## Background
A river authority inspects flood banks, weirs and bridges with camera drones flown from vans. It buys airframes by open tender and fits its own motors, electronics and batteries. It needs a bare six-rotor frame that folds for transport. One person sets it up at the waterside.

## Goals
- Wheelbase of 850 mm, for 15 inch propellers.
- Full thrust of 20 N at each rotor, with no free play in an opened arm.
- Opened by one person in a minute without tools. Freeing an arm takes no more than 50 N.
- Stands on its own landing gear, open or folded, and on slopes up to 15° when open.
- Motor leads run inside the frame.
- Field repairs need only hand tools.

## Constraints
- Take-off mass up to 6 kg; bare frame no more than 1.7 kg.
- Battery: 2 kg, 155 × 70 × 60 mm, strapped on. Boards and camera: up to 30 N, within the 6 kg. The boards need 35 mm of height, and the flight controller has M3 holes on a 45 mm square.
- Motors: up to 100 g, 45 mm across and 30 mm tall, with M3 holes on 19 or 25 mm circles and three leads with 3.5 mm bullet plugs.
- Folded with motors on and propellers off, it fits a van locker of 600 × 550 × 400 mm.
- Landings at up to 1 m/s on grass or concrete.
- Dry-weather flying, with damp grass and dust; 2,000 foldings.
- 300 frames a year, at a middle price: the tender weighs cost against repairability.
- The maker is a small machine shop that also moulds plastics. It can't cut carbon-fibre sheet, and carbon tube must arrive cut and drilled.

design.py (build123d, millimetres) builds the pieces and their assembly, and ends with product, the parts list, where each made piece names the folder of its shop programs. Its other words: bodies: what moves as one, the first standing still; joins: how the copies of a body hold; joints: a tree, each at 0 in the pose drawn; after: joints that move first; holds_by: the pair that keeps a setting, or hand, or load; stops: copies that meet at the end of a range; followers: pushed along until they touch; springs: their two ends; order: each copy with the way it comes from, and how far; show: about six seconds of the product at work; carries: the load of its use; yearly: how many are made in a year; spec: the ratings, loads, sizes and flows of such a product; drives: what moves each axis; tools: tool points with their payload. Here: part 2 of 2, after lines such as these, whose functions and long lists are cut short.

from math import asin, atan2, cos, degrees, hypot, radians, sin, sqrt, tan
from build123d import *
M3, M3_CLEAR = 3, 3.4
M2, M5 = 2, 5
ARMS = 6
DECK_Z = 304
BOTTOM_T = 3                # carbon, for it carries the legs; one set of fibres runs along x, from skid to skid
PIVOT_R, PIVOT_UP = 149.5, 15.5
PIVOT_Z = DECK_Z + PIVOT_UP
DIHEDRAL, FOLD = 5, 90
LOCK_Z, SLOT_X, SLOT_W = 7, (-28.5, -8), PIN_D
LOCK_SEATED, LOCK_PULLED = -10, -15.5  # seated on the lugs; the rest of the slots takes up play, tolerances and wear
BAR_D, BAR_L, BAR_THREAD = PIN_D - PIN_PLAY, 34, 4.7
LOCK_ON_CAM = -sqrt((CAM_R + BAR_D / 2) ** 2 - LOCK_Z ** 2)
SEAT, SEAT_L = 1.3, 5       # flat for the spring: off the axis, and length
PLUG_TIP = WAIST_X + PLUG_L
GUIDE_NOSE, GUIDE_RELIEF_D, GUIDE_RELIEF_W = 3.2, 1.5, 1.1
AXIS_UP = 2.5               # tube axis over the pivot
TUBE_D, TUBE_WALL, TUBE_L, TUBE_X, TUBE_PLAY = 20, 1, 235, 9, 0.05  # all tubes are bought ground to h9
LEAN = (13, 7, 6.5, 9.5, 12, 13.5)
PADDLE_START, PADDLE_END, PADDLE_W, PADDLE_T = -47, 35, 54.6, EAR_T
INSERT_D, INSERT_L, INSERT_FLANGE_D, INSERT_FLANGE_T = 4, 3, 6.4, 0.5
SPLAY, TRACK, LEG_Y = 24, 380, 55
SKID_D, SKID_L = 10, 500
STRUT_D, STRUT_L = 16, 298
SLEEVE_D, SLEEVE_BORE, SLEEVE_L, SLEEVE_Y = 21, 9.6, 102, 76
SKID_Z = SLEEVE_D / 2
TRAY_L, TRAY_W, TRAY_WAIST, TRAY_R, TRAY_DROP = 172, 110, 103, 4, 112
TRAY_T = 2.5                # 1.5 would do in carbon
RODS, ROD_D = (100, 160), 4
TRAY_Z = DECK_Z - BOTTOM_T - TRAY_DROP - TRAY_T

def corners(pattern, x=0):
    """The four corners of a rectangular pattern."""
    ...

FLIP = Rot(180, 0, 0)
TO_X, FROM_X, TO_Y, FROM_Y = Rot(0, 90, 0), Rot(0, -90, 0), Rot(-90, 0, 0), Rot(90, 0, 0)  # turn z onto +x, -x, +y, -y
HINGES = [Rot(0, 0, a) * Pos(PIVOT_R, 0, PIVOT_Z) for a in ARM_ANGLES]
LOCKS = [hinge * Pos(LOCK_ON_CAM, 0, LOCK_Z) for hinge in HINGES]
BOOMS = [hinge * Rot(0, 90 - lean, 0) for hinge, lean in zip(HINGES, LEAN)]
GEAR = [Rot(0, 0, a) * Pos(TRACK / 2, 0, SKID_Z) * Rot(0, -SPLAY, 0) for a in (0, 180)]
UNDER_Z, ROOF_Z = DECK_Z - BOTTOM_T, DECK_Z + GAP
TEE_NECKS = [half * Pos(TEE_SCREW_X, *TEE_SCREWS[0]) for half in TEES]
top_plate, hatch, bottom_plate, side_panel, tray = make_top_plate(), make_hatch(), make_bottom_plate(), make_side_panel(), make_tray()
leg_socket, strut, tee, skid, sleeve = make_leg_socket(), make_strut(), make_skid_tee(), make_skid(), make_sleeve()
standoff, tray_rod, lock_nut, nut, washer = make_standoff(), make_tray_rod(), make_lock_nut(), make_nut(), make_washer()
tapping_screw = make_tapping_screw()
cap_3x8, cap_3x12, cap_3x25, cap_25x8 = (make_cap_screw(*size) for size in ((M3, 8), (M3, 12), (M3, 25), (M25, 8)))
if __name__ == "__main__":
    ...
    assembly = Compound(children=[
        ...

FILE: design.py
        *[place * TO_X * tapping_screw for place in TEE_NECKS],  # Tee screw
        *[side * TO_Y * Pos(0, 0, -SKID_L / 2) * skid for side in GEAR],  # Skid
        *[side * way * Pos(0, 0, SLEEVE_Y) * sleeve for side in GEAR for way in (TO_Y, FROM_Y)],  # Sleeve
        Pos(0, 0, TRAY_Z) * tray,  # Tray-1
        *[Pos(x, y, UNDER_Z - TRAY_DROP) * tray_rod for x, y in corners(RODS)],  # Tray rod
        *[Pos(x, y, DECK_Z) * cap_3x8 for x, y in corners(RODS)],  # Rod screw
        *[Pos(x, y, TRAY_Z) * FLIP * cap_3x8 for x, y in corners(RODS)],  # Tray screw
    ])


# ======== The product

def of(piece, count=1, unit=1):
    """The names of a unit's copies of a piece, where each unit has that count of them."""
    return [f"{piece}-{(unit - 1) * count + k + 1}" for k in range(count)]


def at(place, x=0, y=0, z=0):
    return [round(v, 3) for v in (place * Pos(x, y, z)).position]


def way(place, x=0, y=0, z=0):
    return [round(v, 6) for v in (place * Pos(x, y, z)).position - place.position]


def put(copies, direction=None, travel=20):
    return {"put": copies, **({"from": direction, "travel": travel} if direction else {})}


UNITS = range(1, ARMS + 1)
ABOVE, BELOW = [0, 0, 1], [0, 0, -1]
SPREAD = {n: 90 + DIHEDRAL - lean for n, lean in zip(UNITS, LEAN)}
# The two side arms come to rest on the skids a little before their hinges' stops.
TO_SKID = (TRACK / 2 - PIVOT_R, PIVOT_Z - SKID_Z)
SKID_LEAN = degrees(atan2(*TO_SKID) + asin((SKID_D / 2 + PADDLE_T / 2 - AXIS_UP) / hypot(*TO_SKID)))
SIDE_ARMS = {1: "Skid-1", 4: "Skid-2"}
FOLDED = {n: round(SKID_LEAN - LEAN[n - 1], 2) if n in SIDE_ARMS else SPREAD[n] - FOLD for n in UNITS}
SEATED, PULLED = round(LOCK_SEATED - LOCK_ON_CAM, 3), round(LOCK_PULLED - LOCK_ON_CAM, 3)
ARM_PIECES = {"Hinge socket": 1, "Socket screw": 2, "Socket pin": 1, "Arm tube": 1, "Motor paddle": 1, "Paddle pin": 1,
              "Insert": 6, "Paddle screw": 2, "Motor plate": 1, "Motor plate screw": 4}
LOCK_PIECES = {"Lock bar": 1, "Guide pin": 1, "Knob": 2, "Knob screw": 2}


def hinge_steps(n):
    hinge, boom = HINGES[n - 1], BOOMS[n - 1]
    left, right, behind = way(hinge, y=1), way(hinge, y=-1), way(hinge, x=-1)
    knobs, knob_screws, inserts = of("Knob", 2, n), of("Knob screw", 2, n), of("Insert", 6, n)
    return [
        {"group": f"paddle {n}", "steps": [
            put([f"Motor paddle-{n}"]), put(inserts, way(boom, z=-1), 10),
            put([f"Motor plate-{n}"], way(boom, z=1)), put(of("Motor plate screw", 4, n), way(boom, z=1))]},
        {"group": f"arm {n}", "steps": [
            put([f"Hinge socket-{n}"]), put([f"Arm tube-{n}"], way(boom, x=1), 40), put([f"Socket pin-{n}"], left, 30),
            put(of("Socket screw", 2, n), right), put([f"@paddle {n}"], way(boom, x=1), 55),
            put([f"Paddle pin-{n}"], way(boom, z=1), 30), put(of("Paddle screw", 2, n), way(boom, z=1))]},
        {"group": f"hinge {n}", "steps": [
            put([f"Hinge bracket-{n}"]), put([f"Lock bar-{n}"], left, 40), put([f"Guide pin-{n}"], behind, 45),
            put(knobs[:1], left), put(knob_screws[:1], left), put(knobs[1:], right), put(knob_screws[1:], right),
            put([f"@arm {n}"], way(boom, x=1, z=1), 45),
            put([f"Pivot pin-{n}"], left, 40), put([f"Pivot washer-{n}"], right), put([f"Pivot screw-{n}"], right),
            put([f"Lock spring-{n}"], behind, 40), put([f"Spring plug-{n}"], behind)]},
        put([f"@hinge {n}"], ABOVE, 400), put(of("Bottom screw", 4, n), BELOW)]


def gear_steps(n):
    """The tees are left loose on the skid, and tightened once the struts are bolted in their sockets."""
    side, halves = GEAR[n - 1], of("Skid tee", 4, n)
    outboard, inboard = way(side, x=1), way(side, x=-1)
    nuts, screws = of("Clamp nut", 4, n), of("Clamp screw", 4, n) + of("Tee screw", 4, n)
    return [
        {"group": f"leg {n}", "steps": [
            put([f"Skid-{n}"]),
            *[put([sleeve_copy], way(side, y=end), SKID_L / 2) for sleeve_copy, end in zip(of("Sleeve", 2, n), (1, -1))],
            put(halves[1::2], inboard), put(of("Strut", 2, n), outboard), put(halves[::2], outboard),
            put(nuts[::2], inboard, 10), put(screws[::2], outboard), put(nuts[1::2], outboard, 10), put(screws[1::2], inboard)]},
        put([f"@leg {n}"], way(side, z=-1), 35), put(of("Strut nut", 2, n), outboard, 6), put(of("Strut bolt", 2, n), inboard, 30)]


def made(folder, material, finish, **more):
    return {"folder": folder, "material": material, "finish": finish, **more}


def black(name):
    return {"bought": name, "finish": "blackened steel"}


def carbon_tube(diameter, length, grams):
    name = f"roll-wrapped 3K carbon tube {diameter} x {diameter - 2 * TUBE_WALL} x {length}"
    return {"bought": name, "material": "carbon fibre", "finish": TUBING, "grams": grams}


def thread(male, d, pitch, start, end):
    return {"male": male, "d": d, "pitch": pitch, "from": start, "to": end}


LAMINATE = "phenolic laminate"
ALUMINIUM, NYLON, BRONZE = "aluminium 6061-T6", "PA6-GF30", "phosphor bronze"
SHEET, TUBING, ANODISED, MOULDED = "#4a4748 plastic", "#353233 plastic", "black anodised", "black plastic"

# The frame is sold bare: motors, boards, battery and leads are the buyer's, so it has no drives and no cables.
product = {
    "name": "Folding hexacopter frame, 850 mm",
    "yearly": 300,
    "pieces": {
        "Top plate": made("top_plate", LAMINATE, SHEET),
        "Hatch": made("hatch", LAMINATE, SHEET),
        "Bottom plate": {"bought": f"woven carbon plate {BOTTOM_T} mm, cut and drilled to drawing", "material": "carbon fibre", "finish": TUBING, "grams": 185},
        "Side panel": made("side_panel", LAMINATE, TUBING),
        "Tray": made("tray", LAMINATE, SHEET),
        "Motor plate": made("motor_plate", LAMINATE, SHEET),
        "Arm tube": carbon_tube(TUBE_D, TUBE_L, 21.5),
        "Strut": carbon_tube(STRUT_D, STRUT_L, 21.5),
        "Skid": carbon_tube(SKID_D, SKID_L, 21.5),
        "Hinge bracket": made("hinge_bracket", ALUMINIUM, ANODISED),
        "Hinge socket": made("hinge_socket", ALUMINIUM, ANODISED),
        "Pivot pin": made("pivot_pin", BRONZE, "bronze"),
        "Lock bar": made("lock_bar", BRONZE, "bronze", threads=[thread(False, M2, 0.4, [SEAT, 0, 0], [-BAR_D / 2, 0, 0])]),
        "Guide pin": made("guide_pin", "stainless steel 303", "stainless steel", threads=[thread(True, M2, 0.4, [0, 0, -GUIDE_RELIEF_W], [0, 0, -GUIDE_NOSE])]),
        "Lock spring": made("lock_spring", "spring steel", "blackened steel"),
        "Knob": made("knob", ALUMINIUM, "red anodised"),
        "Motor paddle": made("motor_paddle", NYLON, MOULDED),
        "Leg socket": made("leg_socket", NYLON, MOULDED),
        "Skid tee": made("skid_tee", NYLON, MOULDED),
        "Sleeve": {"bought": "grooved foam sleeve 21 x 102 for 10 mm skid tube", "material": "foam", "finish": "black foam", "grams": 3.5},
        "Standoff": made("standoff", ALUMINIUM, ANODISED),
        "Tray rod": made("tray_rod", ALUMINIUM, ANODISED),
        **{name: black("ISO4762 M3x8") for name in ("Top screw", "Bottom screw", "Standoff screw", "Rod screw", "Tray screw")},
        "Leg bolt": black("ISO4762 M3x12"),
        **{name: black("ISO10511 M3") for name in ("Leg nut", "Strut nut")},
        "Clamp nut": black("ISO4032 M3"),
        "Tee screw": black("TAPPING 2.9x9.5"),
        "Strut bolt": black("ISO4762 M3x25"),
        "Paddle screw": black("ISO7380 M3x8"),
        "Motor plate screw": black("ISO7380 M3x5"),
        "Hatch screw": black("ISO7380 M3x6"),
        "Clamp screw": {"bought": "ISO7380 M3x12", "finish": "zinc steel"},
        **{name: black("ISO4762 M2.5x8") for name in ("Socket screw", "Knob screw")},
        "Spring plug": black("ISO4026 M5x4"),
        "Pivot screw": {"bought": "ISO7380 M2.5x6", "finish": "brass"},  # brass-plated steel, as is its washer
        "Pivot washer": {"bought": "ISO7089 M2.5", "finish": "brass"},
        **{name: {**black("slotted spring pin ISO 8752 2.5 x 24"), "material": "spring steel", "grams": 0.55} for name in ("Socket pin", "Paddle pin")},
        "Insert": {"bought": "flanged, knurled heat-set insert M3 x 3", "material": "brass", "finish": "brass", "grams": 0.3,
                   "threads": [thread(False, M3, 0.5, [0, 0, -INSERT_FLANGE_T], [0, 0, INSERT_L])]},
    },
    "bodies": {
        "frame": ["Bottom plate-1"],
        **{f"arm {n}": [c for piece, count in ARM_PIECES.items() for c in of(piece, count, n)] for n in UNITS},
        **{f"slide {n}": [c for piece, count in LOCK_PIECES.items() for c in of(piece, count, n)] for n in UNITS},
    },
    "joins": [
        *[[f"Arm tube-{n}", f"{holder}-{n}", "clamp"] for n in UNITS for holder in ("Hinge socket", "Motor paddle")],
        *[[f"{pin}-{n}", f"{holder}-{n}", "press"] for n in UNITS for pin, holder in (("Socket pin", "Hinge socket"), ("Paddle pin", "Motor paddle"))],
        *[[insert, f"Motor paddle-{n}", "press"] for n in UNITS for insert in of("Insert", 6, n)],  # melted in with a hot tip
        *[[f"Strut-{k}", half, "clamp"] for k in range(1, 5) for half in of("Skid tee", 2, k)],
        *[[f"Skid-{n}", half, "clamp"] for n in (1, 2) for half in of("Skid tee", 4, n)],
        *[[sleeve, f"Skid-{n}", "press"] for n in (1, 2) for sleeve in of("Sleeve", 2, n)],  # stretched on
    ],
    "joints": [
        # The bar wedges a spread arm against its stop, and steadies a folded one by rubbing on its cam.
        *[{"name": f"fold {n}", "type": "hinge", "on": "frame", "moves": f"arm {n}", "at": at(hinge), "axis": way(hinge, y=-1),
           "range": [FOLDED[n], SPREAD[n]], "holds_by": [f"Lock bar-{n}", f"Hinge socket-{n}"]} for n, hinge in zip(UNITS, HINGES)],
        *[{"name": f"lock {n}", "type": "slide", "on": "frame", "moves": f"slide {n}", "at": at(lock), "axis": way(lock, x=1),
           "range": [PULLED, SEATED], "after": {f"fold {n}": SPREAD[n]}} for n, lock in zip(UNITS, LOCKS)],
    ],
    "drives": [],
    "followers": [{"joint": f"lock {n}", "between": [f"Lock bar-{n}", f"Hinge socket-{n}"], "toward": 1} for n in UNITS],
    "stops": [
        *[{"joint": f"fold {n}", "at": SPREAD[n], "between": [f"Hinge socket-{n}", f"Hinge bracket-{n}"]} for n in UNITS],
        *[{"joint": f"fold {n}", "at": FOLDED[n], "between": [f"Hinge socket-{n}", f"Hinge bracket-{n}"]} for n in UNITS if n not in SIDE_ARMS],
        *[{"joint": f"fold {n}", "at": FOLDED[n], "between": [f"Motor paddle-{n}", skid_copy]} for n, skid_copy in SIDE_ARMS.items()],
        *[{"joint": f"lock {n}", "at": PULLED, "between": [f"Guide pin-{n}", f"Spring plug-{n}"]} for n in UNITS],
        *[{"joint": f"lock {n}", "at": SEATED, "between": [f"Lock bar-{n}", f"Hinge socket-{n}"]} for n in UNITS],
    ],
    "springs": [{"copy": f"Lock spring-{n}", "from": ["frame", at(hinge, PLUG_TIP, 0, LOCK_Z)], "to": [f"slide {n}", at(lock, -SEAT)]}
                for n, hinge, lock in zip(UNITS, HINGES, LOCKS)],
    "order": [
        put(["Bottom plate-1"]),
        put(of("Standoff", 4), ABOVE), put(of("Standoff screw", 4), BELOW),
        put(of("Leg socket", 4), BELOW), put(of("Leg bolt", 12), ABOVE), put(of("Leg nut", 12), BELOW, 8),
        put(of("Tray rod", 4), BELOW), put(of("Rod screw", 4), ABOVE),
        *[step for n in UNITS for step in hinge_steps(n)],
        put(of("Side panel", ARMS), ABOVE, 50), put(["Top plate-1"], ABOVE), put(of("Top screw", 4 * ARMS), ABOVE),
        put(["Hatch-1"], ABOVE), put(of("Hatch screw", 4), ABOVE),
        *gear_steps(1), *gear_steps(2),
        put(["Tray-1"], BELOW), put(of("Tray screw", 4), BELOW),
    ],
    "show": [
        {"move": {f"fold {n}": SPREAD[n] for n in UNITS}, "seconds": 2},
        {"move": {f"lock {n}": SEATED for n in UNITS}, "seconds": 0.5},
        {"move": {f"lock {n}": PULLED for n in UNITS}, "seconds": 1.2},
        {"move": {f"fold {n}": 0 for n in UNITS}, "seconds": 2},
        {"move": {f"lock {n}": 0 for n in UNITS}, "seconds": 0.3},
    ],
    "tools": [{"on": "Tray-1", "at": [0, 0, TRAY_Z + TRAY_T], "payload_kg": 2}],
    "carries": [{"on": ["Tray-1"], "newtons": 20}, {"on": ["Bottom plate-1"], "newtons": 30}],
    "spec": {
        "grams": 1300,
        "size": [None, SKID_L, None],
        "loads": [{"joint": "fold 1", "newtons": 20}],  # a rotor's full thrust: 5.6 N m at the hinge
    },
}
